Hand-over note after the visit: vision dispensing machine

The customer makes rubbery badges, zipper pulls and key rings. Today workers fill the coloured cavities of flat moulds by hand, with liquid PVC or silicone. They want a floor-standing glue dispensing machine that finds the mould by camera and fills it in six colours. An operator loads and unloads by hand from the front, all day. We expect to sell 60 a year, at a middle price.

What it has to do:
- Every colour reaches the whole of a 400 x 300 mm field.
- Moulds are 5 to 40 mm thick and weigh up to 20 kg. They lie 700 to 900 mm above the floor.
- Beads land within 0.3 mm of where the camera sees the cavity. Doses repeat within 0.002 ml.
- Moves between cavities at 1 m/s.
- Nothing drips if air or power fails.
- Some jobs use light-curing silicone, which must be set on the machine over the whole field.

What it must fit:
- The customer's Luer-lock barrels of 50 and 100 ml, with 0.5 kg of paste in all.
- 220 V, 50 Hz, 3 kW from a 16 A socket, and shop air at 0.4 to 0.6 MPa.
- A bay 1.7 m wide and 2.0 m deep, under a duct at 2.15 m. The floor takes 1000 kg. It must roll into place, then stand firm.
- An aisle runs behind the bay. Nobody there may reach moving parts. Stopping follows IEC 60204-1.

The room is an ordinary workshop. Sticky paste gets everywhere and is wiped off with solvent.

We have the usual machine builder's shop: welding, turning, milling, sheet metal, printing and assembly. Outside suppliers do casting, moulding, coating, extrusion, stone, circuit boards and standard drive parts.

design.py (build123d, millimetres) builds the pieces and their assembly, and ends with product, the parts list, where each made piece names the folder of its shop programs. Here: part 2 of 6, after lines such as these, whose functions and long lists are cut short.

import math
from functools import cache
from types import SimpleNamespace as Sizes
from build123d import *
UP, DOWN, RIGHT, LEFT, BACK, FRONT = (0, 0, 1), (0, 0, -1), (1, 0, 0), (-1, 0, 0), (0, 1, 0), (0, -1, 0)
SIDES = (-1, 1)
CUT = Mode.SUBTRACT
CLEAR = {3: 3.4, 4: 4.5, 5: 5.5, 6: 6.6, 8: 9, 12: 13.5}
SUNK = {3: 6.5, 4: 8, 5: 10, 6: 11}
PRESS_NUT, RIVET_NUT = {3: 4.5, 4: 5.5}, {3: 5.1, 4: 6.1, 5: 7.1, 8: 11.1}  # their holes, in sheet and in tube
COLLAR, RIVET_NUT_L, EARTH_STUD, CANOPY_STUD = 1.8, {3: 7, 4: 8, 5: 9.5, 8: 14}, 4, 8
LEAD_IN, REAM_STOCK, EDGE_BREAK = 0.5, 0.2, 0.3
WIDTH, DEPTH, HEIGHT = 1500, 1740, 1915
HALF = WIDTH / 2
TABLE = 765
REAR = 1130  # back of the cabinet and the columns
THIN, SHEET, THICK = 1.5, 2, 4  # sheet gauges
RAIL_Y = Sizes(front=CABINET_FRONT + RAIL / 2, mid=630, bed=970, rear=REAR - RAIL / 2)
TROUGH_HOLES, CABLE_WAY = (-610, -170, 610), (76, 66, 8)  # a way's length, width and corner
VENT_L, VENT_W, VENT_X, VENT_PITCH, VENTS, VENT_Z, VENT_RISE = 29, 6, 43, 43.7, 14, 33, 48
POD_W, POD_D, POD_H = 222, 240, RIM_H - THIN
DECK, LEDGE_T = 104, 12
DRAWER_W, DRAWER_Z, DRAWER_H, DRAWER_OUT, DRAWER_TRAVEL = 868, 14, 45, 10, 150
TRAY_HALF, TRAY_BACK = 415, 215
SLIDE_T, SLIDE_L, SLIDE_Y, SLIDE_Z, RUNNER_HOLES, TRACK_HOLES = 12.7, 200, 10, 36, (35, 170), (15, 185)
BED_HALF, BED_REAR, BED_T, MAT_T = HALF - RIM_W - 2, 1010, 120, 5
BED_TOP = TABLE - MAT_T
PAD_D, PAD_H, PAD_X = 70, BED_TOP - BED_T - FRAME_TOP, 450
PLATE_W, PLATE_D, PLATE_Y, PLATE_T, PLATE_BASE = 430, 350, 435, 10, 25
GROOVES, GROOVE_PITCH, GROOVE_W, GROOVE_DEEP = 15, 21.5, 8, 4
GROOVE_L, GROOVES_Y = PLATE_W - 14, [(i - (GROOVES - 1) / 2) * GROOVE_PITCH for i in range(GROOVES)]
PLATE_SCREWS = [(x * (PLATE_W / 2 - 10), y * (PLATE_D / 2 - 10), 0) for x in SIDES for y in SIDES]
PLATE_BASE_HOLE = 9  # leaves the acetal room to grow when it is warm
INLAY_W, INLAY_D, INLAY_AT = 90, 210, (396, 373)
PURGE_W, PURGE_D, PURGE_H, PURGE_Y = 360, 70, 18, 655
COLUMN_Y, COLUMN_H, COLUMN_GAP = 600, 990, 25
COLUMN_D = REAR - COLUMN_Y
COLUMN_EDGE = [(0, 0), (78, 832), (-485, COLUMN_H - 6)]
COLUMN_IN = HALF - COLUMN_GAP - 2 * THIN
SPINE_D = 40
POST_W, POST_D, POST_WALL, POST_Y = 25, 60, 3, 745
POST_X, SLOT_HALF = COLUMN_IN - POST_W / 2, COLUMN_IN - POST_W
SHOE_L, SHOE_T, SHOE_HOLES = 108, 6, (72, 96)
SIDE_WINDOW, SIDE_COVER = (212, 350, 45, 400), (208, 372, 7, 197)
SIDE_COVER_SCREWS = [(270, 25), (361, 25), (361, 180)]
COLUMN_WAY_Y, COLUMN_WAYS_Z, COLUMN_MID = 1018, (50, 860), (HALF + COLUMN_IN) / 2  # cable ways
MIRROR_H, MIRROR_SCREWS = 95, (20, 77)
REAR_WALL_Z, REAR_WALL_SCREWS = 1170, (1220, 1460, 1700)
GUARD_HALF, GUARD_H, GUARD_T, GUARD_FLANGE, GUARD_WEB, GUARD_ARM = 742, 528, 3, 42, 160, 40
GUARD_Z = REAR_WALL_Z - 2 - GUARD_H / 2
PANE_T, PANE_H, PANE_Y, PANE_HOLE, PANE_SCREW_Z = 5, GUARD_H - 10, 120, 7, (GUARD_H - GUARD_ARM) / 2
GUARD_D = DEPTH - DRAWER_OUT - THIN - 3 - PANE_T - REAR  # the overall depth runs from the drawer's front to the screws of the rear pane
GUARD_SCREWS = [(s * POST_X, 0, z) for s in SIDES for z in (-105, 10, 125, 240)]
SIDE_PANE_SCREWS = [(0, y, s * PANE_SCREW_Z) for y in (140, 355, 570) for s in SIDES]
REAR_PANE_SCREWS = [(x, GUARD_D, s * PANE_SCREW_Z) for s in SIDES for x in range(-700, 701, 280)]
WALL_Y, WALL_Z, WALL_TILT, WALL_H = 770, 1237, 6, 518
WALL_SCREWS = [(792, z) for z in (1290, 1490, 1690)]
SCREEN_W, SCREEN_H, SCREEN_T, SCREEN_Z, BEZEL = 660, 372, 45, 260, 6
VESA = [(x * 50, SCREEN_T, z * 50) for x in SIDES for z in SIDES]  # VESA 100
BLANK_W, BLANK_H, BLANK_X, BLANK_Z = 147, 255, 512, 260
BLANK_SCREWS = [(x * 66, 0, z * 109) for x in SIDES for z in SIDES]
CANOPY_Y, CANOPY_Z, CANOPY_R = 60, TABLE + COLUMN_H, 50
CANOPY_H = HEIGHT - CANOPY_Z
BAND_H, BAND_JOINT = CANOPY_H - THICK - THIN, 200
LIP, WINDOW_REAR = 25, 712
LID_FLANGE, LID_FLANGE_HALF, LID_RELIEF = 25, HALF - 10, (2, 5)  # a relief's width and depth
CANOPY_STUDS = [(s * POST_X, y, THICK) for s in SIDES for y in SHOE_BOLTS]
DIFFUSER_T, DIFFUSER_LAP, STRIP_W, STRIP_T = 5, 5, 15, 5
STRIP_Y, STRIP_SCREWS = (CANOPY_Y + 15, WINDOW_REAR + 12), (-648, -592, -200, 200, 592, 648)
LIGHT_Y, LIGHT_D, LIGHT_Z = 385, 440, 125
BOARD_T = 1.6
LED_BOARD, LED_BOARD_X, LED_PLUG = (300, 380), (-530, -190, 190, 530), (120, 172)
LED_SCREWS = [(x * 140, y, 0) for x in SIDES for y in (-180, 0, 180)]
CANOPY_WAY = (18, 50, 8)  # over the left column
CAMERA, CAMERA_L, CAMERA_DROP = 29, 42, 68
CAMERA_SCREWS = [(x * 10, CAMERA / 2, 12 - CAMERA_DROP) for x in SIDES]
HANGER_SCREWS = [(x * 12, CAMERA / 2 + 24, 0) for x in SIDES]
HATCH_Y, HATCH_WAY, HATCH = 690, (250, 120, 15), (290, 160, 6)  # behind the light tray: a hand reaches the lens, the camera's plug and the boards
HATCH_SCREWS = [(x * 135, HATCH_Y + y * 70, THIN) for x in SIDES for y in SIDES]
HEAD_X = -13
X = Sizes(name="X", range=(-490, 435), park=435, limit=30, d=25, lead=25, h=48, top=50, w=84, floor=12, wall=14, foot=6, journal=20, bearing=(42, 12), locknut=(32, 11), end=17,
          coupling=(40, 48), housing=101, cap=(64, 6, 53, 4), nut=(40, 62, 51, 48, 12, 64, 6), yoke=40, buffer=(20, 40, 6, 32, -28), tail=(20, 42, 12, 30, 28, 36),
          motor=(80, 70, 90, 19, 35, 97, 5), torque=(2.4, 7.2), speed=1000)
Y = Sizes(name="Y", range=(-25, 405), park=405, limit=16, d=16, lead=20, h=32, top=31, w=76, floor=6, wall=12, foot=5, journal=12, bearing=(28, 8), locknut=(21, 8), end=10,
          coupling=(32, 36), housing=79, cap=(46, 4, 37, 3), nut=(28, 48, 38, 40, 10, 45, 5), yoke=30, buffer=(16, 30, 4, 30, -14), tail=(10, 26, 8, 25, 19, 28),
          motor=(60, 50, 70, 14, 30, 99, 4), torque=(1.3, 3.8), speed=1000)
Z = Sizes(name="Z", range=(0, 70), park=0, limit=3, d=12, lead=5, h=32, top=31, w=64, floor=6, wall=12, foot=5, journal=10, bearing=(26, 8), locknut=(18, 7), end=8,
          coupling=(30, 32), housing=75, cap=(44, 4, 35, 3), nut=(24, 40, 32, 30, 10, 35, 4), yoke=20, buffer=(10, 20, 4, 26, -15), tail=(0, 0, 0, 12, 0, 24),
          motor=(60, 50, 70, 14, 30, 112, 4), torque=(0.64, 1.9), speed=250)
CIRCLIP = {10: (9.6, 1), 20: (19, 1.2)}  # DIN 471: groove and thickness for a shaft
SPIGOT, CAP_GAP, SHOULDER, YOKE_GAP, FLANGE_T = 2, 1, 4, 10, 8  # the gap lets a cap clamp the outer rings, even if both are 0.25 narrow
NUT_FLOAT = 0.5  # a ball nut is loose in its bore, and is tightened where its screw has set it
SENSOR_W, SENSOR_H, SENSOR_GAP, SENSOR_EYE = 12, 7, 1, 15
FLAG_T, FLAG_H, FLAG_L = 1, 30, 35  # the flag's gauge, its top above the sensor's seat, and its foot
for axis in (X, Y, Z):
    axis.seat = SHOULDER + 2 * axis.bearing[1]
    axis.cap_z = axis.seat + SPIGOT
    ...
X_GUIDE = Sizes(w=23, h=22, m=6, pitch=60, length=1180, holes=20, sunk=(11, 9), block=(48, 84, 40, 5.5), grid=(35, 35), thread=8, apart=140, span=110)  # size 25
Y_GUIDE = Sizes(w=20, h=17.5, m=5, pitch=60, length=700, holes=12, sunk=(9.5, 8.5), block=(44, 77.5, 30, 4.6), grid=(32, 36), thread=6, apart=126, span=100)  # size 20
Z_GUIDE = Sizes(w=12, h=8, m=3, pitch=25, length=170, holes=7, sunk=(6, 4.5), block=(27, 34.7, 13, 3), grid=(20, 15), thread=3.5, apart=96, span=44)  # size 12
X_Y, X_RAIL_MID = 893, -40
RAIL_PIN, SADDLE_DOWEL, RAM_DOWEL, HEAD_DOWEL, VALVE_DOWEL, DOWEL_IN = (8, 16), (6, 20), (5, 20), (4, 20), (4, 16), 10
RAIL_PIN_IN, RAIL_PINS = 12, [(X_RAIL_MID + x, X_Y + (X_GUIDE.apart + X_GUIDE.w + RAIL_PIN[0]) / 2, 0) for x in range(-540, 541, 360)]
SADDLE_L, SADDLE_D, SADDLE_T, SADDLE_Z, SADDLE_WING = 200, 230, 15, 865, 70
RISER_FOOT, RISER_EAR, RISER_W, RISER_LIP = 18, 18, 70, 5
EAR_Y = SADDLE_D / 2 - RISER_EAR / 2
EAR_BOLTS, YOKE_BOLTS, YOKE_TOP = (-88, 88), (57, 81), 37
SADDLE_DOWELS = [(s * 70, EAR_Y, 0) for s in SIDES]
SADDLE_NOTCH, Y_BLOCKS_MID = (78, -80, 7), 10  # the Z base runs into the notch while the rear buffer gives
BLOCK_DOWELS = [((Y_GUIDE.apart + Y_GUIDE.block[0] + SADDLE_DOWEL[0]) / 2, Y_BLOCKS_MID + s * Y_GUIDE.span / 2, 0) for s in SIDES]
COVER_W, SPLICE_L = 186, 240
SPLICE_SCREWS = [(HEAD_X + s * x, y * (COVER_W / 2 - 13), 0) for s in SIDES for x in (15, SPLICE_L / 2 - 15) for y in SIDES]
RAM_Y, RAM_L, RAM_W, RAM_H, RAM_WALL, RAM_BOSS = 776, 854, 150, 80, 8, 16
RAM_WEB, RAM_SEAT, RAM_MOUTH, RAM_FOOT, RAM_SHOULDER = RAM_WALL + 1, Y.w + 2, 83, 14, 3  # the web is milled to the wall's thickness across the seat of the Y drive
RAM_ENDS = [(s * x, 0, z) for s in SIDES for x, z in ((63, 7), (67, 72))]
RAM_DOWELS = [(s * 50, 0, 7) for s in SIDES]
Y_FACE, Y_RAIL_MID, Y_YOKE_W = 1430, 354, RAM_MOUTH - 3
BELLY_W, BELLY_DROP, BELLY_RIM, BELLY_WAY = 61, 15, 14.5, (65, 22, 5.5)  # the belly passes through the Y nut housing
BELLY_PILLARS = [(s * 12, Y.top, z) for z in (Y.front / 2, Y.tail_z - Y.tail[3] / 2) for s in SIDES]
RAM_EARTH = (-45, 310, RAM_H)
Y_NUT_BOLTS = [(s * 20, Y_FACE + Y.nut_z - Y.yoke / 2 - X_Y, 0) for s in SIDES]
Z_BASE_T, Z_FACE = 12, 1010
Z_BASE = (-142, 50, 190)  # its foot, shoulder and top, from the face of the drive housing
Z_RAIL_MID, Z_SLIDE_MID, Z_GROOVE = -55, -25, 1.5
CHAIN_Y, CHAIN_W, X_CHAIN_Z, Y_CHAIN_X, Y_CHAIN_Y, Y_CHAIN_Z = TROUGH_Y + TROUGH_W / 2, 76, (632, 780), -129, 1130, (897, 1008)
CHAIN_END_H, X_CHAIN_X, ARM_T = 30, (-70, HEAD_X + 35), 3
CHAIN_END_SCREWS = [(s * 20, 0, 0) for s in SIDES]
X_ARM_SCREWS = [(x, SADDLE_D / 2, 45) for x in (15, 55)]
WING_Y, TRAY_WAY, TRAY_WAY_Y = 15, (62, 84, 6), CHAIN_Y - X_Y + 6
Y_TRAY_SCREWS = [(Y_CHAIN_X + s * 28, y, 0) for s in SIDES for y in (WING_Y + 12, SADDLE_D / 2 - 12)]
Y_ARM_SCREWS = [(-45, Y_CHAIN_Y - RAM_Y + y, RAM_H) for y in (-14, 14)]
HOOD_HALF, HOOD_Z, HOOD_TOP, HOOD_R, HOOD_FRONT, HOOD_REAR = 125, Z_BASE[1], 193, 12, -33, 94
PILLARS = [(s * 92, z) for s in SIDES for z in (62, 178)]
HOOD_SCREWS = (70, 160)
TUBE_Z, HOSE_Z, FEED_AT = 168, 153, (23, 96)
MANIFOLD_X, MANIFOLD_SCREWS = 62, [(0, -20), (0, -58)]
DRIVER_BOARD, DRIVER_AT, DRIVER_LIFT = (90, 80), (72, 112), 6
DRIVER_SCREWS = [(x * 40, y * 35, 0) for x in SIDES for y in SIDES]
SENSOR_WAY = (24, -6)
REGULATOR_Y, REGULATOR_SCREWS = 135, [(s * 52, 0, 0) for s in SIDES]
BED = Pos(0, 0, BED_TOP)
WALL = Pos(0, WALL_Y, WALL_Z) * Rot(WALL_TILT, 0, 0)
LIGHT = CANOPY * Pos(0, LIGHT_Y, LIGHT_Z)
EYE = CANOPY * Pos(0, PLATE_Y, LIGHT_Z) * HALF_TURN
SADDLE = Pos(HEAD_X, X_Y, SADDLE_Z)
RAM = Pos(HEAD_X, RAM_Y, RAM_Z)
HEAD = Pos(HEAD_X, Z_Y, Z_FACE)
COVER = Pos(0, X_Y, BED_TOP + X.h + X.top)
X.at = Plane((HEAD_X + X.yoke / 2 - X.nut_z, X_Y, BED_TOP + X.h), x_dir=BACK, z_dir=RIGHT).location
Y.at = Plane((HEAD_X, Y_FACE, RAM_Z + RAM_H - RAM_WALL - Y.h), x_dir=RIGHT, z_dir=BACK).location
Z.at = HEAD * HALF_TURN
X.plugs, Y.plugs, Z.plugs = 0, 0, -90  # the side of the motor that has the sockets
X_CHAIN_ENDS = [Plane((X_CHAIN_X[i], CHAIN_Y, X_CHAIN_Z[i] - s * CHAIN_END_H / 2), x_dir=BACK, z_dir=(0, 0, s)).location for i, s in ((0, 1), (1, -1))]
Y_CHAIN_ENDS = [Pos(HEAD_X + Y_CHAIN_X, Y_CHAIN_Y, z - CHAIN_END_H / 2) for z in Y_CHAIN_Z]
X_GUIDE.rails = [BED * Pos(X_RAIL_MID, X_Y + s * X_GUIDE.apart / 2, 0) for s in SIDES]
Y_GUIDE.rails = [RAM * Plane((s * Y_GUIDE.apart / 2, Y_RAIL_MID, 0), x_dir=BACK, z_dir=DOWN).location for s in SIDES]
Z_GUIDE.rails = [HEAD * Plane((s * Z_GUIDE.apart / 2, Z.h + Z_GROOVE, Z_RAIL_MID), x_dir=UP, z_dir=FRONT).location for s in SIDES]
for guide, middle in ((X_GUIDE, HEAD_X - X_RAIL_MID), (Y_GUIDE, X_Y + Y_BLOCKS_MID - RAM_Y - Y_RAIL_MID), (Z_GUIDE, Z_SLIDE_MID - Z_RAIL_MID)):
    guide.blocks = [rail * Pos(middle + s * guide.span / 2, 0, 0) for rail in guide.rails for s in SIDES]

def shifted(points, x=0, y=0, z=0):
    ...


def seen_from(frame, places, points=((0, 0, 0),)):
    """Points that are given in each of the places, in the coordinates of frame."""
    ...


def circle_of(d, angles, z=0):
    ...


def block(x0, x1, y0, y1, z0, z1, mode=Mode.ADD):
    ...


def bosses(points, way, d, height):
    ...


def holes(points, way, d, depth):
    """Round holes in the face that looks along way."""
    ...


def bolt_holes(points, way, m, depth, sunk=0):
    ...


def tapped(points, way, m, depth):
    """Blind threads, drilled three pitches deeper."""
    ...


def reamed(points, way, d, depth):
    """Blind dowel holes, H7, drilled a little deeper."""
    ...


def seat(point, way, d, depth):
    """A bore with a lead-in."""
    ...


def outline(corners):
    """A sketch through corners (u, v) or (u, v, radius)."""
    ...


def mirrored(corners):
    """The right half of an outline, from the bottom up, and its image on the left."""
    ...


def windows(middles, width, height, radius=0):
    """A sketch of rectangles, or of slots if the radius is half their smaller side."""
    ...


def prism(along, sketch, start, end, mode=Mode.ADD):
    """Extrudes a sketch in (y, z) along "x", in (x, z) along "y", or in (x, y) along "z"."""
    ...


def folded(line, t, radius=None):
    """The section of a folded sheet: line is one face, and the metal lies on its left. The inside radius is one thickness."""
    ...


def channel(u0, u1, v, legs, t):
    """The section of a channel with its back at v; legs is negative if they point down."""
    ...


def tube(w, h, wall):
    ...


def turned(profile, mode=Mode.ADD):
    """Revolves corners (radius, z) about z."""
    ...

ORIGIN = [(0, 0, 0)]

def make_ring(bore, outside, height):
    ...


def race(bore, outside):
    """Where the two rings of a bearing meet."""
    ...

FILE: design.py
def make_drawer():
    front, rise = -DRAWER_OUT, DRAWER_H - 6
    with BuildPart() as drawer:
        prism("y", channel(-TRAY_HALF, TRAY_HALF, 0, rise, THIN), front + 2 * THIN, TRAY_BACK - 2 * THIN)
        prism("x", channel(front, TRAY_BACK, 0, rise, THIN), 2 * THIN - TRAY_HALF, TRAY_HALF - 2 * THIN)
        bolt_holes([(-TRAY_HALF, SLIDE_Y + y, SLIDE_Z - DRAWER_Z - 2) for y in RUNNER_HOLES], LEFT, 4, 2 * TRAY_HALF)
    return drawer.part


def make_drawer_front():
    with BuildPart() as front:
        prism("x", folded([(16, DRAWER_H), (0, DRAWER_H), (0, 0)], THIN), -DRAWER_W / 2, DRAWER_W / 2)
    return front.part


@cache
def make_slide_web():
    """Stands between the console's floor and its deck, and carries a slide."""
    with BuildPart() as web:
        block(-SHEET / 2, SHEET / 2, 3 * SHEET, POD_D - 4 * SHEET, SHEET, DECK - SHEET)
        holes([(SHEET / 2, SLIDE_Y + y, SLIDE_Z) for y in TRACK_HOLES], RIGHT, PRESS_NUT[4], SHEET)
    return web.part


@cache
def make_slide_track():
    with BuildPart() as track:
        block(2, SLIDE_T, 0, SLIDE_L, -13.5, 13.5)
        prism("y", outline([(2, -8.1), (3, -8.1), (3, -10.1), (7.1, -10.1), (7.1, 10.1), (3, 10.1), (3, 8.1), (2, 8.1)]), 0, SLIDE_L, CUT)
        block(7, 10, SLIDE_L - 12 - DRAWER_TRAVEL, SLIDE_L - 2, 4, 9, CUT)
        bolt_holes([(0, y, 0) for y in TRACK_HOLES], LEFT, 4, SLIDE_T, sunk=SLIDE_T - THIN)
    return track.part


@cache
def make_slide_runner():
    with BuildPart() as runner:
        prism("y", outline([(0, -8), (3.1, -8), (3.1, -10), (7, -10), (7, 10), (3.1, 10), (3.1, 8), (0, 8)]), 0, SLIDE_L)
        block(7, 9.8, SLIDE_L - 12, SLIDE_L - 2, 4.2, 8.8)
        holes([(0, y, 0) for y in RUNNER_HOLES], LEFT, 4, 7)
        holes([(0, y, 0) for y in TRACK_HOLES], LEFT, SUNK[4], 7)  # the track's screws pass here
    return runner.part


def make_keyboard():
    with BuildPart() as keyboard:
        prism("z", windows(ORIGIN, 470, 205, 8), 0, 16)
        keys = [(-205 + 19 * i, -62 + 19 * j + 8 * (j == 5)) for i in [*range(15), 15.4, 16.4, 17.4, 18.7, 19.7, 20.7, 21.7] for j in range(6) if j or not 2 < i < 10]
        prism("z", windows(keys, 17.5, 17.5), 16, 18.5)
        prism("z", windows([(-91, -62)], 131.5, 17.5), 16, 18.5)
    return keyboard.part


def make_mouse_pad():
    with BuildPart() as pad:
        prism("z", windows(ORIGIN, 168, 190, 12), 0, 2)
    return pad.part


def make_mouse():
    with BuildPart() as mouse:
        for z, width, length, back in ((0, 58, 102, 0), (10, 64, 110, 0), (24, 54, 90, -5), (34, 20, 36, -12)):
            with BuildSketch(Plane.XY.offset(z)):
                with Locations((0, back)):
                    Ellipse(width / 2, length / 2)
        loft()
    return mouse.part


# ---------------------------------------------------------------- Table


def bed_inserts():
    """The threaded inserts in the bed: points, the way their face looks, thread and depth."""
    sixes = seen_from(BED, X_GUIDE.rails, rail_holes(X_GUIDE)) + seen_from(BED, [X.at], housing_bolts(X) + tail_bolts(X)) + shifted(PLATE_SCREWS, y=PLATE_Y)
    return [(sixes, UP, 6, 18), (seen_from(BED, sensor_places(X)), UP, 3, 10), ([(s * PAD_X, y, -BED_T) for s in SIDES for y in (RAIL_Y.front, RAIL_Y.bed)], DOWN, 12, 28)]


def make_bed():
    with BuildPart() as bed:
        block(-BED_HALF, BED_HALF, POD_D, BED_REAR, -BED_T, 0)
        for insert in bed_inserts():
            holes(*insert)
        holes(RAIL_PINS, UP, RAIL_PIN[0] + 0.1, RAIL_PIN_IN)  # the pins are set in resin against a straightedge
    return bed.part


@cache
def make_bed_pad():
    with BuildPart() as pad:
        bosses(ORIGIN, UP, PAD_D, PAD_H)
        chamfer(pad.edges().filter_by(GeomType.CIRCLE), 1)
        bolt_holes(ORIGIN, DOWN, 12, PAD_H)
    return pad.part


def make_table_mat():
    with BuildPart() as mat:
        block(-BED_HALF, BED_HALF, POD_D, POST_Y - THIN - 0.5, 0, MAT_T)
        prism("z", windows([(0, PLATE_Y)], PLATE_W + 1, PLATE_D + 1, 2), 0, MAT_T, CUT)
        prism("z", windows([INLAY_AT], INLAY_W + 1, INLAY_D + 1, 2), 0, MAT_T, CUT)
    return mat.part


def make_inlay():
    with BuildPart() as inlay:
        prism("z", windows(ORIGIN, INLAY_W, INLAY_D, 2), 0, MAT_T)
    return inlay.part


def make_plate_base():
    with BuildPart() as base:
        prism("z", windows(ORIGIN, PLATE_W, PLATE_D, 3), 0, PLATE_BASE)
        holes(PLATE_SCREWS, DOWN, PLATE_BASE_HOLE, PLATE_BASE)
    return base.part


def make_work_plate():
    """The rims of its grooves and counterbores are broken by EDGE_BREAK; drawn sharp"""
    with BuildPart() as plate:
        prism("z", windows(ORIGIN, PLATE_W, PLATE_D, 3), 0, PLATE_T)
        prism("z", windows([(0, y) for y in GROOVES_Y], GROOVE_L, GROOVE_W, GROOVE_W / 2), PLATE_T - GROOVE_DEEP, PLATE_T, CUT)
        bolt_holes(shifted(PLATE_SCREWS, z=PLATE_T), UP, 6, PLATE_T, sunk=6.5)
    return plate.part


def make_purge_tray():
    with BuildPart() as tray:
        prism("x", channel(-PURGE_D / 2, PURGE_D / 2, 0, PURGE_H, THIN), THIN - PURGE_W / 2, PURGE_W / 2 - THIN)
    return tray.part


@cache
def make_purge_tray_end():
    with BuildPart() as end:
        prism("x", outline(mirrored([(PURGE_D / 2, 0, 2 * THIN), (PURGE_D / 2, PURGE_H)])), -THIN / 2, THIN / 2)
    return end.part


# ---------------------------------------------------------------- Columns and walls


@cache
def make_outer_skin():
    foot, knee, tip = COLUMN_EDGE
    with BuildPart() as skin:
        prism("x", outline([foot, (COLUMN_D, 0), (COLUMN_D, COLUMN_H), (tip[0], COLUMN_H), tip, (*knee, THIN)]), -THIN / 2, THIN / 2)
    return skin.part


@cache
def make_inner_skin():
    y0, y1, z0, z1 = SIDE_WINDOW
    with BuildPart() as skin:
        add(make_outer_skin())
        prism("x", windows([((y0 + y1) / 2, (z0 + z1) / 2)], y1 - y0, z1 - z0, 4), -THIN, THIN, CUT)
        prism("x", windows([(COLUMN_WAY_Y - COLUMN_Y, z) for z in COLUMN_WAYS_Z], *CABLE_WAY), -THIN, THIN, CUT)
        holes([(THIN / 2, y, z) for y, z in SIDE_COVER_SCREWS], RIGHT, RIVET_NUT[4], THIN)
    return skin.part


@cache
def make_column_cover():
    """Closes the foot of the inner skin's window, at the end of the X axis."""
    y0, y1, z0, z1 = SIDE_COVER
    with BuildPart() as cover:
        prism("x", windows([((y0 + y1) / 2, (z0 + z1) / 2)], y1 - y0, z1 - z0, 2), -THIN / 2, THIN / 2)
        bolt_holes([(THIN / 2, y, z) for y, z in SIDE_COVER_SCREWS], RIGHT, 4, THIN)
    return cover.part


@cache
def make_column_edge():
    with BuildPart() as edge:
        prism("x", folded([COLUMN_EDGE[2], COLUMN_EDGE[1], tuple(Vector(COLUMN_EDGE[1]).normalized())[:2]], THIN), -COLUMN_GAP / 2, COLUMN_GAP / 2)
    return edge.part


@cache
def make_column_spine():
    with BuildPart() as spine:
        prism("z", tube(COLUMN_GAP, SPINE_D, SHEET), 0, COLUMN_H)
    return spine.part


def post():
    with BuildPart() as bar:
        prism("z", tube(POST_W, POST_D, POST_WALL), SHOE_T, COLUMN_H - SHOE_T)
    return bar.part


@cache
def make_front_post():
    with BuildPart() as bar:
        add(post())
        holes([(0, -POST_D / 2, z) for z in MIRROR_SCREWS], FRONT, RIVET_NUT[4], POST_WALL)
        holes([(POST_W / 2, y - POST_Y - POST_D / 2, z - TABLE) for y, z in WALL_SCREWS], RIGHT, RIVET_NUT[5], POST_W)
    return bar.part


@cache
def make_rear_post():
    with BuildPart() as bar:
        add(post())
        holes([(0, POST_D / 2, z - TABLE) for z in REAR_WALL_SCREWS], BACK, RIVET_NUT[5], POST_WALL)
        holes(shifted(GUARD_SCREWS[4:], -POST_X, POST_D / 2, GUARD_Z - TABLE), BACK, RIVET_NUT[5], POST_WALL)
    return bar.part


@cache
def make_post_shoe():
    with BuildPart() as shoe:
        Box(POST_W, SHOE_L, SHOE_T, align=(Align.CENTER, Align.MIN, Align.MIN))
        holes([(0, y, 0) for y in SHOE_HOLES], DOWN, 10, SHOE_T)  # coarse clearance for M8, as the columns are welded
    return shoe.part


def make_mirror_cover():
    """Shields the X drive from the table."""
    half = COLUMN_IN - 1
    with BuildPart() as cover:
        prism("x", folded([(31, MIRROR_H), (0, MIRROR_H), (0, 0)], THIN), 2 - SLOT_HALF, SLOT_HALF - 2)
        block(-half, half, 0, THIN, 0, MIRROR_H - 6)
        bolt_holes([(s * POST_X, 0, z) for s in SIDES for z in MIRROR_SCREWS], FRONT, 4, THIN)
    return cover.part


def make_monitor_wall():
    with BuildPart() as wall:
        prism("z", channel(-SLOT_HALF, SLOT_HALF, 0, 88, SHEET), 2 * SHEET, WALL_H - 8)
        prism("x", folded([(0, WALL_H), (0, 0), (60, 0)], SHEET), 2 * SHEET - SLOT_HALF, SLOT_HALF - 2 * SHEET)
        prism("y", windows([(0, SCREEN_Z)], SCREEN_W + 3, SCREEN_H + 3), 0, SHEET, CUT)
        prism("y", windows([(s * BLANK_X, BLANK_Z) for s in SIDES], BLANK_W - 32, BLANK_H - 32, 4), 0, SHEET, CUT)
        holes([p for s in SIDES for p in shifted(BLANK_SCREWS, x=s * BLANK_X, z=BLANK_Z)], FRONT, PRESS_NUT[4], SHEET)
        bolt_holes(seen_from(WALL, [Pos()], [(SLOT_HALF, y, z) for y, z in WALL_SCREWS]), RIGHT, 5, 2 * SLOT_HALF)
    return wall.part


def make_monitor_bracket():
    reach = SCREEN_H / 2 + 8
    with BuildPart() as bracket:
        prism("x", folded([(SHEET, reach + 28), (SHEET, reach), (SCREEN_T, reach), (SCREEN_T, -reach), (SHEET, -reach), (SHEET, -reach - 28)], SHEET), -70, 70)
        bolt_holes(VESA, FRONT, 4, SHEET)
    return bracket.part


def make_monitor():
    with BuildPart() as monitor:
        prism("y", windows(ORIGIN, SCREEN_W, SCREEN_H), -2, SCREEN_T)
        prism("y", windows(ORIGIN, SCREEN_W - 2 * BEZEL, SCREEN_H - 2 * BEZEL), -2, 0, CUT)
        holes(VESA, BACK, 4, 10)
    return monitor.part


def make_screen():
    with BuildPart() as screen:
        prism("y", windows(ORIGIN, SCREEN_W - 2 * BEZEL - 3, SCREEN_H - 2 * BEZEL - 3), -1.5, 0)
    return screen.part


def knock_outs(middles, width, height):
    """Slits round rectangles, which hang on a bridge in the middle of each upright side."""
    with BuildSketch() as slits:
        with Locations(*middles):
            Rectangle(width, height)
            Rectangle(width - 2 * THIN, height - 2 * THIN, mode=CUT)
            Rectangle(width, 2, mode=CUT)
    return slits.sketch


def blanking_plate(slits):
    with BuildPart() as plate:
        prism("y", windows(ORIGIN, BLANK_W, BLANK_H, 2), -THIN, 0)
        bolt_holes(BLANK_SCREWS, BACK, 4, THIN)
        prism("y", slits, -THIN, 0, CUT)
    return plate.part


def make_left_blanking_plate():
    return blanking_plate(knock_outs([(0, s * 44) for s in SIDES], 82, 34))


def make_right_blanking_plate():
    rows = [-84 + 56 * i for i in range(4)]
    with BuildSketch() as slits:
        add(knock_outs([(-28, z) for z in rows], 36, 36))
        with Locations(*[(25, z) for z in rows]):
            Circle(7)
            Circle(7 - THIN, mode=CUT)
            Rectangle(16, 2, mode=CUT)
    return blanking_plate(slits.sketch)


def make_rear_wall():
    with BuildPart() as wall:
        prism("x", folded([(-25, 0), (THIN, 0), (THIN, HEIGHT - REAR_WALL_Z)], THIN), 2 - SLOT_HALF, SLOT_HALF - 2)
        block(-HALF, HALF, 0, THIN, 6, HEIGHT - REAR_WALL_Z)
        bolt_holes([(s * POST_X, 0, z - REAR_WALL_Z) for s in SIDES for z in REAR_WALL_SCREWS], FRONT, 5, THIN)
        prism("y", windows([(x, HEIGHT - REAR_WALL_Z - 60) for x in range(-400, 401, 40)], VENT_W, 60, VENT_W / 2), 0, THIN, CUT)
    return wall.part


# ---------------------------------------------------------------- Rear guard


def guard_cheek(side):
    line = [(side * (GUARD_HALF - GUARD_FLANGE), 0), (side * GUARD_HALF, 0), (side * GUARD_HALF, GUARD_D)]
    with BuildPart() as cheek:
        prism("z", folded(line[::side], GUARD_T), -GUARD_H / 2, GUARD_H / 2)
        prism("x", windows([(GUARD_WEB + GUARD_D / 2, 0)], GUARD_D, GUARD_H - 2 * GUARD_ARM, 12), -GUARD_HALF, GUARD_HALF, CUT)
        bolt_holes([p for p in GUARD_SCREWS if side * p[0] > 0], FRONT, 5, GUARD_T)
        holes(shifted(SIDE_PANE_SCREWS, x=side * GUARD_HALF), (side, 0, 0), RIVET_NUT[5], GUARD_T)
    return cheek.part


def make_left_guard_cheek():
    return guard_cheek(-1)


def make_right_guard_cheek():
    return guard_cheek(1)


@cache
def make_guard_deck():
    """The floor; turned over, it is the roof."""
    front, z = 2 * GUARD_T + THIN, -GUARD_H / 2
    with BuildPart() as deck:
        prism("x", folded([(front, z - 20), (front, z), (GUARD_D, z), (GUARD_D, z + GUARD_ARM - 5)], THIN), GUARD_T - GUARD_HALF, GUARD_HALF - GUARD_T)
        holes([p for p in REAR_PANE_SCREWS if p[2] < 0], BACK, RIVET_NUT[5], THIN)
    return deck.part


@cache
def make_side_pane():
    with BuildPart() as pane:
        prism("x", windows([((PANE_Y + GUARD_D) / 2, 0)], GUARD_D - PANE_Y - 1, PANE_H, 3), -PANE_T / 2, PANE_T / 2)
        holes(shifted(SIDE_PANE_SCREWS, x=PANE_T / 2), RIGHT, PANE_HOLE, PANE_T)
    return pane.part


def make_rear_pane():
    with BuildPart() as pane:
        prism("y", windows(ORIGIN, 2 * (GUARD_HALF + PANE_T), PANE_H, 3), GUARD_D, GUARD_D + PANE_T)
        holes(REAR_PANE_SCREWS, FRONT, PANE_HOLE, PANE_T)  # wide, as polycarbonate grows when warm
    return pane.part


# ---------------------------------------------------------------- Canopy


def canopy_plan(inset, rear):
    return outline(mirrored([(HALF - inset, CANOPY_Y + inset, CANOPY_R - inset), (HALF - inset, rear)]))


def make_canopy_floor():
    with BuildPart() as floor:
        prism("z", canopy_plan(0, REAR), 0, THICK)
        prism("z", canopy_plan(LIP, WINDOW_REAR), 0, THICK, CUT)
        prism("z", windows([(-COLUMN_MID, COLUMN_WAY_Y)], *CANOPY_WAY), 0, THICK, CUT)
        bolt_holes([(x, y, 0) for x in STRIP_SCREWS for y in STRIP_Y], DOWN, 4, THICK)
        holes(CANOPY_STUDS, UP, CANOPY_STUD, THICK)
    return floor.part


def make_canopy_front():
    with BuildPart() as band:
        prism("z", folded([(-HALF, BAND_JOINT), (-HALF, CANOPY_Y), (HALF, CANOPY_Y), (HALF, BAND_JOINT)], THIN, CANOPY_R - THIN), 0, BAND_H)
    return band.part


@cache
def make_canopy_side():
    with BuildPart() as band:
        Box(THIN, REAR - BAND_JOINT, BAND_H, align=(Align.CENTER, Align.MIN, Align.MIN))
    return band.part


def make_canopy_lid():
    """Its rear edge spans from side to side, and is folded down to stiffen it."""
    half, (wide, deep) = LID_FLANGE_HALF, LID_RELIEF
    with BuildPart() as lid:
        prism("z", canopy_plan(0, REAR), 0, THIN)
        block(-half, half, REAR - deep, REAR, 0, THIN, CUT)
        prism("x", folded([(REAR, THIN - LID_FLANGE), (REAR, THIN), (REAR - deep, THIN)], THIN), -half, half)
        prism("z", windows([(s * (half + wide / 2), REAR) for s in SIDES], wide, 2 * deep, wide / 2), 0, THIN, CUT)
        prism("z", windows([(0, HATCH_Y)], *HATCH_WAY), 0, THIN, CUT)
        holes(HATCH_SCREWS, UP, RIVET_NUT[4], THIN)
    return lid.part


def make_canopy_hatch():
    with BuildPart() as hatch:
        prism("z", windows([(0, HATCH_Y)], *HATCH), THIN, 2 * THIN)
        bolt_holes(HATCH_SCREWS, DOWN, 4, THIN)
    return hatch.part


def make_light_tray():
    """Closes with the lid to a box, which keeps the camera still."""
    with BuildPart() as tray:
        prism("x", channel(-LIGHT_D / 2, LIGHT_D / 2, 0, CANOPY_H - THIN - LIGHT_Z, SHEET), THIN - HALF, HALF - THIN)
        holes([p for x in LED_BOARD_X for p in shifted(LED_SCREWS, x=x)], DOWN, PRESS_NUT[3], SHEET)
        holes(seen_from(LIGHT, [EYE], HANGER_SCREWS), DOWN, PRESS_NUT[4], SHEET)
    return tray.part


def make_diffuser():
    """Slides out to the rear, past the cables from the column."""
    half = HALF - LIP + DIFFUSER_LAP
    with BuildPart() as sheet:
        prism("z", outline(mirrored([(half, CANOPY_Y + 4, 26), (half, WINDOW_REAR + 24)])), 0, DIFFUSER_T)
        holes([(x, y, 0) for x in STRIP_SCREWS for y in STRIP_Y], DOWN, 7, DIFFUSER_T)  # wide, as acrylic grows when warm
        holes([(0, PLATE_Y, 0)], DOWN, 40, DIFFUSER_T)  # for the lens
    return sheet.part


@cache
def make_diffuser_strip():
    with BuildPart() as strip:
        Box(2 * max(STRIP_SCREWS) + 30, STRIP_W, STRIP_T, align=(Align.CENTER, Align.CENTER, Align.MIN))
        holes([(x, 0, 0) for x in STRIP_SCREWS], DOWN, 4, STRIP_T)
    return strip.part


@cache
def make_led_board():
    with BuildPart() as board:
        Box(*LED_BOARD, BOARD_T, align=(Align.CENTER, Align.CENTER, Align.MIN))
        holes(LED_SCREWS, DOWN, 3.2, BOARD_T)
    return board.part


def make_camera_hanger():
    y = CAMERA / 2
    with BuildPart() as hanger:
        prism("x", outline([(y, 0), (y, -CAMERA_DROP), (y + 8, -CAMERA_DROP), (y + 8, -10, 7), (y + 34, -10), (y + 34, 0)]), -20, 20)
        bolt_holes(HANGER_SCREWS, UP, 4, 10)
        bolt_holes(CAMERA_SCREWS, FRONT, 3, 8)
    return hanger.part


def make_camera():
    with BuildPart() as camera:
        prism("z", windows(ORIGIN, CAMERA, CAMERA, 2), -CAMERA_DROP, CAMERA_L - CAMERA_DROP)
        block(-8, 8, -12, 8, CAMERA_L - CAMERA_DROP, CAMERA_L - CAMERA_DROP + 16)  # angled network plug
        holes([(0, 0, -CAMERA_DROP)], DOWN, 25.4, 6)  # C-mount
        holes(CAMERA_SCREWS, BACK, 3, 5)
    return camera.part


def make_lens():
    with BuildPart() as lens:
        turned([(0, 4), (12.7, 4), (12.7, 0), (14, 0), (14, -6), (17, -6), (17, -18), (16, -18), (16, -24), (17, -24), (17, -40), (13, -40), (13, -37), (0, -38)])
    return lens.part


# ---------------------------------------------------------------- Screw drives and guides, the same on all three axes


def housing_bolts(a):
    return [(s * (a.w / 2 - 8), -a.h, z) for s in SIDES for z in (a.front + a.cap[1] + 6, a.housing - a.wall - 9)]


def bearing_block_screws(a):
    """On Y and Z, whose housings have a thin floor, these hold the bearing block down from behind."""
    return [(s * 12, -a.h, a.front / 2) for s in SIDES]


def tail_bolts(a):
    return [(s * (a.w / 2 - 7), -a.h, a.tail_z - a.tail[3] + 9) if a.tail[0] else (s * 12, -a.h, a.tail_z - a.tail[3] / 2) for s in SIDES]


def corners(circle, z):
    return circle_of(circle, (45, 135, 225, 315), z)


def nut_bolts(a, z):
    return circle_of(a.nut[2], (0, 45, 135, 180, 225, 315), z)


def flag_screws(a):
    return [(a.sensor_x, y - a.h, 0) for y in (16, 24)]


def sensor_places(a):
    """The home sensor, and on the long axes a limit sensor near each end."""
    near, stroke = -a.buffer[1] - a.limit - SENSOR_EYE, a.range[1] - a.range[0]
    spots = [near] if a is Z else [near - 60, near, near - stroke + 2 * a.limit + FLAG_T - FLAG_L]
    return [a.at * Plane((a.sensor_x, -a.h, z), x_dir=UP, z_dir=BACK).location for z in spots]


def tail_bearing_z(a):
    return a.tail_z - (a.tail[3] + a.tail[2]) / 2


COVER_SCREWS = [(s * 18, X.top, z) for z in (14, X.tail_z - X.tail[3] / 2) for s in SIDES]


def drive_housing(a):
    flange, pilot, circle, _, _, _, motor_screw = a.motor
    front, back, floor = a.front, a.housing - a.wall, a.floor - a.h
    with BuildPart() as housing:
        prism("x", outline([(-a.h, 0), (a.top, 0), (a.top, front), (floor, front), (floor, back), (flange / 2 + 1, back), (flange / 2 + 1, a.housing), (-a.h, a.housing)]), -a.w / 2, a.w / 2)
        seat((0, 0, front), UP, a.bearing[0], front - SHOULDER)  # H7 for the angular-contact pair, bored in line with the pilot
        holes(ORIGIN, DOWN, cap_sizes(a)[1], SHOULDER)
        seat((0, 0, a.housing), UP, pilot, a.wall)  # the motor's pilot, IEC 60072
        holes(corners(a.cap[2], 0), DOWN, a.cap[3], front)
        tapped(corners(circle, a.housing), UP, motor_screw, 2 * motor_screw)
        tapped([(*a.buffer[3:], 0)], DOWN, a.buffer[2], 2 * a.buffer[2])
        bolt_holes(housing_bolts(a), FRONT, a.foot, a.floor)
        if a is X:
            tapped(COVER_SCREWS[:2], BACK, 4, 9)
        else:
            tapped(bearing_block_screws(a), FRONT, 5, 10)
        if a is Y:
            tapped(BELLY_PILLARS[:2], BACK, 4, 7)
    return housing.part


def cap_sizes(a):
    """The spigot, which slides into the bearing seat, and the bore, which clears the inner ring."""
    return a.bearing[0] - 0.06, round(a.bearing[0] * 0.78)


def bearing_cap(a):
    d, t, circle, screw = a.cap
    spigot, bore = (size / 2 for size in cap_sizes(a))
    with BuildPart() as cap:
        turned([(bore, -t), (d / 2 - LEAD_IN, -t), (d / 2, LEAD_IN - t), (d / 2, 0), (spigot, 0), (spigot, SPIGOT - 0.3), (spigot - 0.3, SPIGOT), (bore, SPIGOT)])
        bolt_holes(corners(circle, 0), UP, screw, t)
    return cap.part


def tail_block(a):
    _, outside, _, length, half, foot = a.tail
    with BuildPart() as support:
        block(-a.w / 2, a.w / 2, -a.h, foot - a.h, -length, 0)
        if outside:
            block(-half, half, -a.h, a.top, -length, 0)
            seat((0, 0, 0), UP, outside, length)  # H7; the outer ring floats in it
            tapped([(*a.buffer[3:], 0)], UP, a.buffer[2], 2 * a.buffer[2])
        else:
            holes([(*a.buffer[3:], 0)], UP, a.buffer[2], length)
        bolt_holes(shifted(tail_bolts(a), z=-a.tail_z), FRONT, a.foot if outside else 4, foot)
        if a is X:
            tapped(shifted(COVER_SCREWS[2:], z=-a.tail_z), BACK, 4, 9)
        if a is Y:
            tapped(shifted(BELLY_PILLARS[2:], z=-a.tail_z), BACK, 4, 7)
    return support.part


def nut_seat(a):
    seat((0, 0, -a.yoke), DOWN, a.nut[0] + NUT_FLOAT, a.yoke)
    tapped(nut_bolts(a, -a.yoke), DOWN, a.nut[6], 2 * a.nut[6] + 3)
    tapped(flag_screws(a), UP, 3, 6)


def ball_screw(a):
    bore, _, width = a.tail[:3]
    r, j, tip = a.d / 2, a.journal / 2, a.coupling_z + a.coupling[1] / 2 - 2
    drive_end = [(r, SHOULDER), (j, SHOULDER), (j, a.coupling_z - 1), (a.end / 2, a.coupling_z - 1), (a.end / 2, tip - LEAD_IN), (a.end / 2 - LEAD_IN, tip), (0, tip)]
    far_end = [(0, a.tail_z - 2), (r, a.tail_z - 2)]
    if bore:
        z, b, (groove, clip) = tail_bearing_z(a), bore / 2, CIRCLIP[bore]
        far_end = [(0, z - 5), (b, z - 5), (b, z - clip - 0.1), (groove / 2, z - clip - 0.1), (groove / 2, z), (b, z), (b, z + width), (r, z + width)]
    with BuildPart() as screw:
        turned(far_end + drive_end)
    return screw.part


def ball_nut(a):
    body, flange, _, flats, flange_l, length, screw = a.nut
    z = -a.yoke - flange_l
    with BuildPart() as nut:
        turned([(a.d / 2 + 0.05, z), (flange / 2, z), (flange / 2, -a.yoke), (body / 2 - 0.01, -a.yoke), (body / 2 - 0.01, z + length), (a.d / 2 + 0.05, z + length)])
        prism("z", windows([(0, s * (flats / 2 + 10)) for s in SIDES], flange, 20), z, -a.yoke, CUT)
        bolt_holes(nut_bolts(a, z), DOWN, screw, flange_l)
    return nut.part


def locknut(a):
    d, length = a.locknut
    nose = race(a.journal, a.bearing[0]) / 2 - 0.3
    with BuildPart() as nut:
        turned([(a.journal / 2, 0), (nose, 0), (nose, 1), (d / 2, 1), (d / 2, length), (a.journal / 2, length)])
        prism("z", windows(circle_of(d, (0, 90, 180, 270)), 3.5, 3.5), 1, length, CUT)
    return nut.part

def coupling(a):
    r, length = a.coupling[0] / 2, a.coupling[1]
    near, far = length / 2 - 3, length / 2 + 3
    with BuildPart() as hubs:
        turned([(a.end / 2, 0), (r, 0), (r, near), (r - 2, near), (r - 2, far), (r, far), (r, length), (a.motor[3] / 2, length), (a.motor[3] / 2, length / 2 - 1), (a.end / 2, length / 2 - 1)])
    return hubs.part


def motor_sockets(a):
    """Power and encoder."""
    return [(a.motor[0] / 2 + 14, 0, z) for z in (25, a.motor[5] - 19)]


def motor_case(a):
    flange, pilot, circle, shaft, _, length, screw = a.motor
    with BuildPart() as case:
        prism("z", windows(ORIGIN, flange, flange, 5), 0, length)
        prism("z", windows(corners(circle + 8, 0), 16, 16, 4), FLANGE_T, length, CUT)
        bosses(ORIGIN, DOWN, pilot - 0.03, 3)
        for x, _, z in motor_sockets(a):
            block(flange / 2, x, -9, 9, z - 9, z + 9)
        turned([(0, -3), (shaft / 2 + 0.05, -3), (shaft / 2 + 0.05, 12), (flange / 4 + 0.4, 12), (flange / 4 + 0.4, 60), (shaft / 2 + 0.05, 60), (shaft / 2 + 0.05, 72), (0, 72)], CUT)
        bolt_holes(corners(circle, 0), DOWN, screw, FLANGE_T)
    return case.part


def motor_rotor(a):
    flange, _, _, shaft, reach = a.motor[:5]
    with BuildPart() as rotor:
        turned([(0, -reach), (shaft / 2, -reach), (shaft / 2, 12.05), (flange / 4, 12.05), (flange / 4, 59.95), (shaft / 2, 59.95), (shaft / 2, 71), (0, 71)])
    return rotor.part


@cache
def make_buffer(d, length, stud):
    with BuildPart() as buffer:
        turned([(0, -1.5 * stud), (stud / 2, -1.5 * stud), (stud / 2, 0), (d / 2, 0), (d / 2, length, 1.5), (0, length)])
    return buffer.part


@cache
def make_circlip(shaft):
    groove, thickness = CIRCLIP[shaft]
    with BuildPart() as clip:
        add(make_ring(groove, groove + 0.1 * shaft + 2.2, thickness))
        block(-1.5, 1.5, 0, shaft, 0, thickness, CUT)
    return clip.part


@cache
def make_sensor():
    with BuildPart() as sensor:
        prism("y", outline([(-4, 0), (21, 0), (21, SENSOR_H), (4, SENSOR_H), (4, 3), (-4, 3)]), -SENSOR_W / 2, SENSOR_W / 2)
        bolt_holes(ORIGIN, DOWN, 3, 3)
    return sensor.part


@cache
def make_sensor_flag():
    """Its foot is folded under the nut housing, and keeps an end sensor covered from where it answers until the buffer is met."""
    sole = SENSOR_H + SENSOR_GAP
    with BuildPart() as flag:
        prism("x", folded([(FLAG_H, FLAG_T), (sole, FLAG_T), (sole, FLAG_T - FLAG_L)], FLAG_T), -SENSOR_W / 2, SENSOR_W / 2)
        fillet(flag.edges().filter_by(Axis.Z).group_by(Axis.Y)[-1] + flag.edges().filter_by(Axis.Y).group_by(Axis.Z)[0], 1)
        prism("z", windows(shifted(flag_screws(X), -X.sensor_x, X.h), CLEAR[3], 5.4, CLEAR[3] / 2), 0, FLAG_T, CUT)  # slots, to set the gap
    return flag.part


def rail_holes(g, z=0):
    return [((i - (g.holes - 1) / 2) * g.pitch, 0, z) for i in range(g.holes)]


def block_holes(g, z=0):
    return [(x * g.grid[1] / 2, y * g.grid[0] / 2, g.block[2] + z) for x in SIDES for y in SIDES]


def rail_section(g, play):
    w, waist = g.w / 2 + play, 0.4 * g.w + play
    return outline(mirrored([(w, 0), (w, 0.3 * g.h), (waist, 0.4 * g.h), (waist, 0.65 * g.h - play), (w, 0.75 * g.h - play), (w, g.h + play)]))


def rail(g):
    with BuildPart() as bar:
        prism("x", rail_section(g, 0), -g.length / 2, g.length / 2)
        holes(rail_holes(g, g.h), UP, *g.sunk)
        bolt_holes(rail_holes(g), DOWN, g.m, g.h)
    return bar.part


def guide_block(g):
    width, length, height, clear = g.block
    with BuildPart() as carriage:
        block(-0.35 * length, 0.35 * length, -width / 2, width / 2, clear, height)
        block(-length / 2, length / 2, 0.5 - width / 2, width / 2 - 0.5, clear, height - 0.5)
        prism("x", rail_section(g, 0.04), -length / 2, length / 2, CUT)
        holes(block_holes(g), UP, g.m, g.thread)
    return carriage.part


def make_x_drive_housing():
    return drive_housing(X)


def make_y_drive_housing():
    return drive_housing(Y)


def make_z_drive_housing():
    return drive_housing(Z)


def make_x_bearing_cap():
    return bearing_cap(X)


def make_y_bearing_cap():
    return bearing_cap(Y)


def make_z_bearing_cap():
    return bearing_cap(Z)


def make_x_tail_block():
    return tail_block(X)


def make_y_tail_block():
    return tail_block(Y)


def make_z_tail_block():
    return tail_block(Z)


# ---------------------------------------------------------------- X saddle

RISERS = Pos(HEAD_X, X_Y, BED_TOP + X_GUIDE.block[2])
RISER_H = SADDLE_Z - BED_TOP - X_GUIDE.block[2]
YOKE_ARM = X_GUIDE.block[2] + RISER_FOOT - X.h


def make_x_nut_housing():
    reach = max(YOKE_BOLTS) + 8
    with BuildPart() as yoke:
        block(-X.w / 2, X.w / 2, YOKE_GAP - X.h, YOKE_TOP, -X.yoke, 0)
        block(-reach, reach, YOKE_ARM, YOKE_TOP, -X.yoke, 0)
        nut_seat(X)
        bolt_holes([(s * x, YOKE_TOP, -X.yoke / 2) for s in SIDES for x in YOKE_BOLTS], BACK, 6, YOKE_TOP - YOKE_ARM)
    return yoke.part


@cache
def make_x_riser():
    out = SADDLE_D / 2
    with BuildPart() as riser:
        prism("x", outline([(out - RISER_W, 0), (out, 0), (out, RISER_H), (out - RISER_EAR, RISER_H), (out - RISER_EAR, RISER_FOOT), (out - RISER_W, RISER_FOOT)]), -SADDLE_L / 2, SADDLE_L / 2)
        block(-SADDLE_L / 2, SADDLE_L / 2, (X_GUIDE.apart + X_GUIDE.block[0]) / 2, out, -RISER_LIP, 0)
        bolt_holes(seen_from(RISERS, X_GUIDE.blocks[2:], block_holes(X_GUIDE)), DOWN, 6, RISER_FOOT)
        holes([(0, y, 0) for y in YOKE_BOLTS], DOWN, 6, RISER_FOOT)
        tapped([(x, EAR_Y, RISER_H) for x in EAR_BOLTS], UP, 6, 14)
        reamed(shifted(SADDLE_DOWELS, z=RISER_H), UP, SADDLE_DOWEL[0], DOWEL_IN)
        tapped(X_ARM_SCREWS, BACK, 5, 10)
    return riser.part


def make_saddle_plate():
    x, y, (half, back, corner) = SADDLE_L / 2, SADDLE_D / 2, SADDLE_NOTCH
    notch = [(-half, -y, 2), (-half, back, corner), (half, back, corner), (half, -y, 2)]
    with BuildPart() as plate:
        prism("z", outline([(x, -y, 4), (x, y, 4), (-x - SADDLE_WING, y, 4), (-x - SADDLE_WING, WING_Y, 4), (-x, WING_Y, 12), (-x, -y, 4), *notch]), 0, SADDLE_T)
        prism("z", windows([(0, 5)], 60, 90, 12), 0, SADDLE_T, CUT)
        holes(SADDLE_DOWELS + BLOCK_DOWELS, DOWN, SADDLE_DOWEL[0], SADDLE_T)  # H7
        bolt_holes([(u, s * EAR_Y, SADDLE_T) for u in EAR_BOLTS for s in SIDES], UP, 6, SADDLE_T, sunk=6.5)
        bolt_holes(seen_from(SADDLE, Y_GUIDE.blocks, block_holes(Y_GUIDE, SADDLE_T)), DOWN, 5, SADDLE_T, sunk=6)
        bolt_holes(Y_NUT_BOLTS, DOWN, 6, SADDLE_T, sunk=6.5)
        holes(Y_TRAY_SCREWS, DOWN, 5, SADDLE_T)
    return plate.part


def make_y_nut_housing():
    foot = RAM_H - RAM_WALL - Y.h + Y_GUIDE.block[2]
    with BuildPart() as housing:
        block(-Y_YOKE_W / 2, Y_YOKE_W / 2, YOKE_GAP - Y.h, foot, -Y.yoke, 0)
        prism("z", windows([(0, Y.top + (BELLY_DROP + 1) / 2)], *BELLY_WAY), -Y.yoke, 0, CUT)
        nut_seat(Y)
        tapped([(x, foot, -Y.yoke / 2) for x, _, _ in Y_NUT_BOLTS], BACK, 6, 14)
    return housing.part


def x_cover(side):
    """Each half lifts off when the saddle stands over the other."""
    screws = seen_from(COVER, [X.at], COVER_SCREWS) + SPLICE_SCREWS
    with BuildPart() as cover:
        prism("x", channel(-COVER_W / 2, COVER_W / 2, THIN, -32, THIN), *sorted((HEAD_X + side * 0.5, side * (SLOT_HALF - 2))))
        bolt_holes([p for p in screws if side * (p[0] - HEAD_X) > 0], DOWN, 4, THIN)
    return cover.part


def make_left_x_cover():
    return x_cover(-1)


def make_right_x_cover():
    return x_cover(1)


def make_cover_splice():
    with BuildPart() as splice:
        prism("z", windows([(HEAD_X, 0)], SPLICE_L, COVER_W - 10, 4), -THICK, 0)
        holes(SPLICE_SCREWS, UP, 4, THICK)
    return splice.part


def make_x_chain_arm():
    y, shelf = SADDLE_D / 2, X_CHAIN_Z[1] + CHAIN_END_H / 2 - RISERS.position.Z
    with BuildPart() as arm:
        prism("x", folded([(y, 58), (y, shelf), (CHAIN_Y - X_Y + CHAIN_W / 2, shelf)], SHEET), 3, 67)
        bolt_holes(X_ARM_SCREWS, FRONT, 5, SHEET)
        bolt_holes(seen_from(RISERS, X_CHAIN_ENDS[1:], CHAIN_END_SCREWS), DOWN, 4, SHEET)
    return arm.part


def make_y_chain_tray():
    half = CHAIN_W / 2 + 3
    with BuildPart() as tray:
        prism("y", channel(Y_CHAIN_X - half, Y_CHAIN_X + half, 0, 30, SHEET), WING_Y, 560)
        prism("z", windows([(Y_CHAIN_X, TRAY_WAY_Y)], *TRAY_WAY), 0, SHEET, CUT)
        bolt_holes(Y_TRAY_SCREWS, DOWN, 5, SHEET)
        bolt_holes(seen_from(SADDLE * Pos(0, 0, SADDLE_T), Y_CHAIN_ENDS[:1], CHAIN_END_SCREWS), UP, 4, SHEET)
    return tray.part


@cache
def make_chain_end():
    with BuildPart() as end:
        prism("y", windows([(0, CHAIN_END_H / 2)], CHAIN_W, CHAIN_END_H, 2), -18, 18)
        prism("y", windows([(0, CHAIN_END_H / 2 + 1)], CHAIN_W - 10, CHAIN_END_H - 12, 2), -18, 18, CUT)
        holes(CHAIN_END_SCREWS, DOWN, 4, 7)
    return end.part


# ---------------------------------------------------------------- Ram and Z unit


def ram_section():
    """The extruded section."""
    x, mouth, web = RAM_W / 2, RAM_MOUTH / 2, RAM_H - RAM_WEB
    right = [(x - RAM_BOSS, web, 2), (x - RAM_BOSS, RAM_H - RAM_BOSS, 2), (x - RAM_WALL, RAM_H - RAM_BOSS, 2), (x - RAM_WALL, RAM_FOOT, 1), (mouth, RAM_FOOT, 1), (mouth, -RAM_SHOULDER), (x, -RAM_SHOULDER), (x, RAM_H, 2)]
    return outline(mirrored(right))


RAM_WAY_D, RAM_WAY_X, RAIL_SHOULDER_X = 16, 48, (Y_GUIDE.apart - Y_GUIDE.w) / 2
RAM_WAYS = [(RAM_WAY_X, Y_FACE - RAM_Y + Y.housing + z, RAM_H) for _, _, z in motor_sockets(Y)] + [(-RAM_WAY_X, 180, RAM_H)]


def make_ram():
    """The seats of the rails and of the drive, and the front end, are milled in one set-up."""
    with BuildPart() as ram:
        prism("y", ram_section(), 0, RAM_L)
        for s in SIDES:
            block(s * RAIL_SHOULDER_X, s * RAM_W / 2, 0, RAM_L, -RAM_SHOULDER, 0, CUT)
        block(-RAM_SEAT / 2, RAM_SEAT / 2, 0, RAM_L, RAM_H - RAM_WEB, RAM_H - RAM_WALL, CUT)
        holes(seen_from(RAM, Y_GUIDE.rails, rail_holes(Y_GUIDE)), DOWN, 5, RAM_FOOT)
        holes(seen_from(RAM, [Y.at], housing_bolts(Y) + tail_bolts(Y)), DOWN, 5, RAM_WALL)
        bolt_holes(seen_from(RAM, [Y.at], bearing_block_screws(Y)), DOWN, 5, RAM_WALL)
        holes(seen_from(RAM, sensor_places(Y)), DOWN, 3, RAM_WALL)
        holes(Y_ARM_SCREWS, UP, 5, RAM_WEB)
        holes(shifted(REGULATOR_SCREWS, y=REGULATOR_Y, z=RAM_H) + [RAM_EARTH], UP, 4, RAM_WEB)
        holes(RAM_WAYS, UP, RAM_WAY_D, RAM_WEB)
        holes(RAM_DOWELS, FRONT, RAM_DOWEL[0], DOWEL_IN + 2)  # H7
        tapped(RAM_ENDS, FRONT, 6, 14)
        tapped(shifted(RAM_ENDS, y=RAM_L), BACK, 6, 14)
    return ram.part


def make_ram_tail():
    with BuildPart() as plate:
        prism("y", windows([(0, RAM_H / 2)], RAM_W, RAM_H, 2), 0, SHEET)
        bolt_holes(RAM_ENDS, FRONT, 6, SHEET)
    return plate.part


def make_ram_belly():
    """A trough under the whole screw and its motor: it catches grease, and the slots beside it are too narrow for a finger."""
    screws = seen_from(RAM, [Y.at], shifted(BELLY_PILLARS, y=BELLY_DROP))
    with BuildPart() as trough:
        prism("y", channel(-BELLY_W / 2, BELLY_W / 2, screws[0][2] - THIN, BELLY_RIM, THIN), 1, RAM_L - 1)
        bolt_holes(screws, UP, 4, THIN)
    return trough.part


def make_y_chain_arm():
    left, right = Y_CHAIN_X - CHAIN_W / 2, Y_ARM_SCREWS[0][0] + 12
    with BuildPart() as arm:
        prism("z", windows([((left + right) / 2, Y_CHAIN_Y - RAM_Y)], right - left, 50, 4), RAM_H, RAM_H + ARM_T)
        bolt_holes(Y_ARM_SCREWS, DOWN, 5, ARM_T)
        bolt_holes(seen_from(RAM, Y_CHAIN_ENDS[1:], CHAIN_END_SCREWS), UP, 4, ARM_T)
    return arm.part


Z_BACK = Z.h + Z_BASE_T
DRIVER_POSTS = [(DRIVER_AT[0] + x, Z_BACK, DRIVER_AT[1] + z) for x, z, _ in DRIVER_SCREWS]
Z_BASE_DOWELS = seen_from(HEAD, [RAM], RAM_DOWELS)


def make_z_base():
    foot, shoulder, top = Z_BASE
    half = HOOD_HALF - THIN
    with BuildPart() as base:
        prism("y", outline(mirrored([(RAM_W / 2, foot, 3), (RAM_W / 2, shoulder, 10), (half, shoulder), (half, top, HOOD_R), (14, top), (14, Z.housing + 8, 7)])), Z.h, Z_BACK)
        prism("y", windows([(s * 52, TUBE_Z) for s in SIDES], 38, 10, 5), Z.h, Z_BACK, CUT)
        grooves = [(s * (Z_GUIDE.apart + 1) / 2, Z_RAIL_MID) for s in SIDES]  # a rail lies against the inner wall
        prism("y", windows(grooves, Z_GUIDE.w + 1, Z_GUIDE.length + 20, (Z_GUIDE.w + 1) / 2), Z.h, Z.h + Z_GROOVE, CUT)
        bolt_holes(shifted(seen_from(HEAD, [RAM], RAM_ENDS), y=-Z_BASE_T), FRONT, 6, Z_BASE_T, sunk=6.5)
        holes(Z_BASE_DOWELS, BACK, RAM_DOWEL[0], Z_BASE_T)  # H7
        bolt_holes(seen_from(HEAD, [Z.at], bearing_block_screws(Z)), FRONT, 5, Z_BASE_T)
        holes(seen_from(HEAD, Z_GUIDE.rails, rail_holes(Z_GUIDE)) + seen_from(HEAD, sensor_places(Z)) + shifted(DRIVER_POSTS, y=-Z_BASE_T), FRONT, 3, Z_BASE_T)
        holes(seen_from(HEAD, [Z.at], housing_bolts(Z)), FRONT, 5, Z_BASE_T)
        fours = seen_from(HEAD, [Z.at], tail_bolts(Z)) + [(x, Z.h, z) for x, z in PILLARS] + [(s * MANIFOLD_X + x, Z.h, HOSE_Z + z) for s in SIDES for x, z in MANIFOLD_SCREWS]
        holes(fours, FRONT, 4, Z_BASE_T)
        holes([(SENSOR_WAY[0], Z.h, SENSOR_WAY[1])], FRONT, 9, Z_BASE_T)
        for s in SIDES:
            tapped([(s * half, Z.h + Z_BASE_T / 2, z) for z in HOOD_SCREWS], (s, 0, 0), 4, 8)
    return base.part
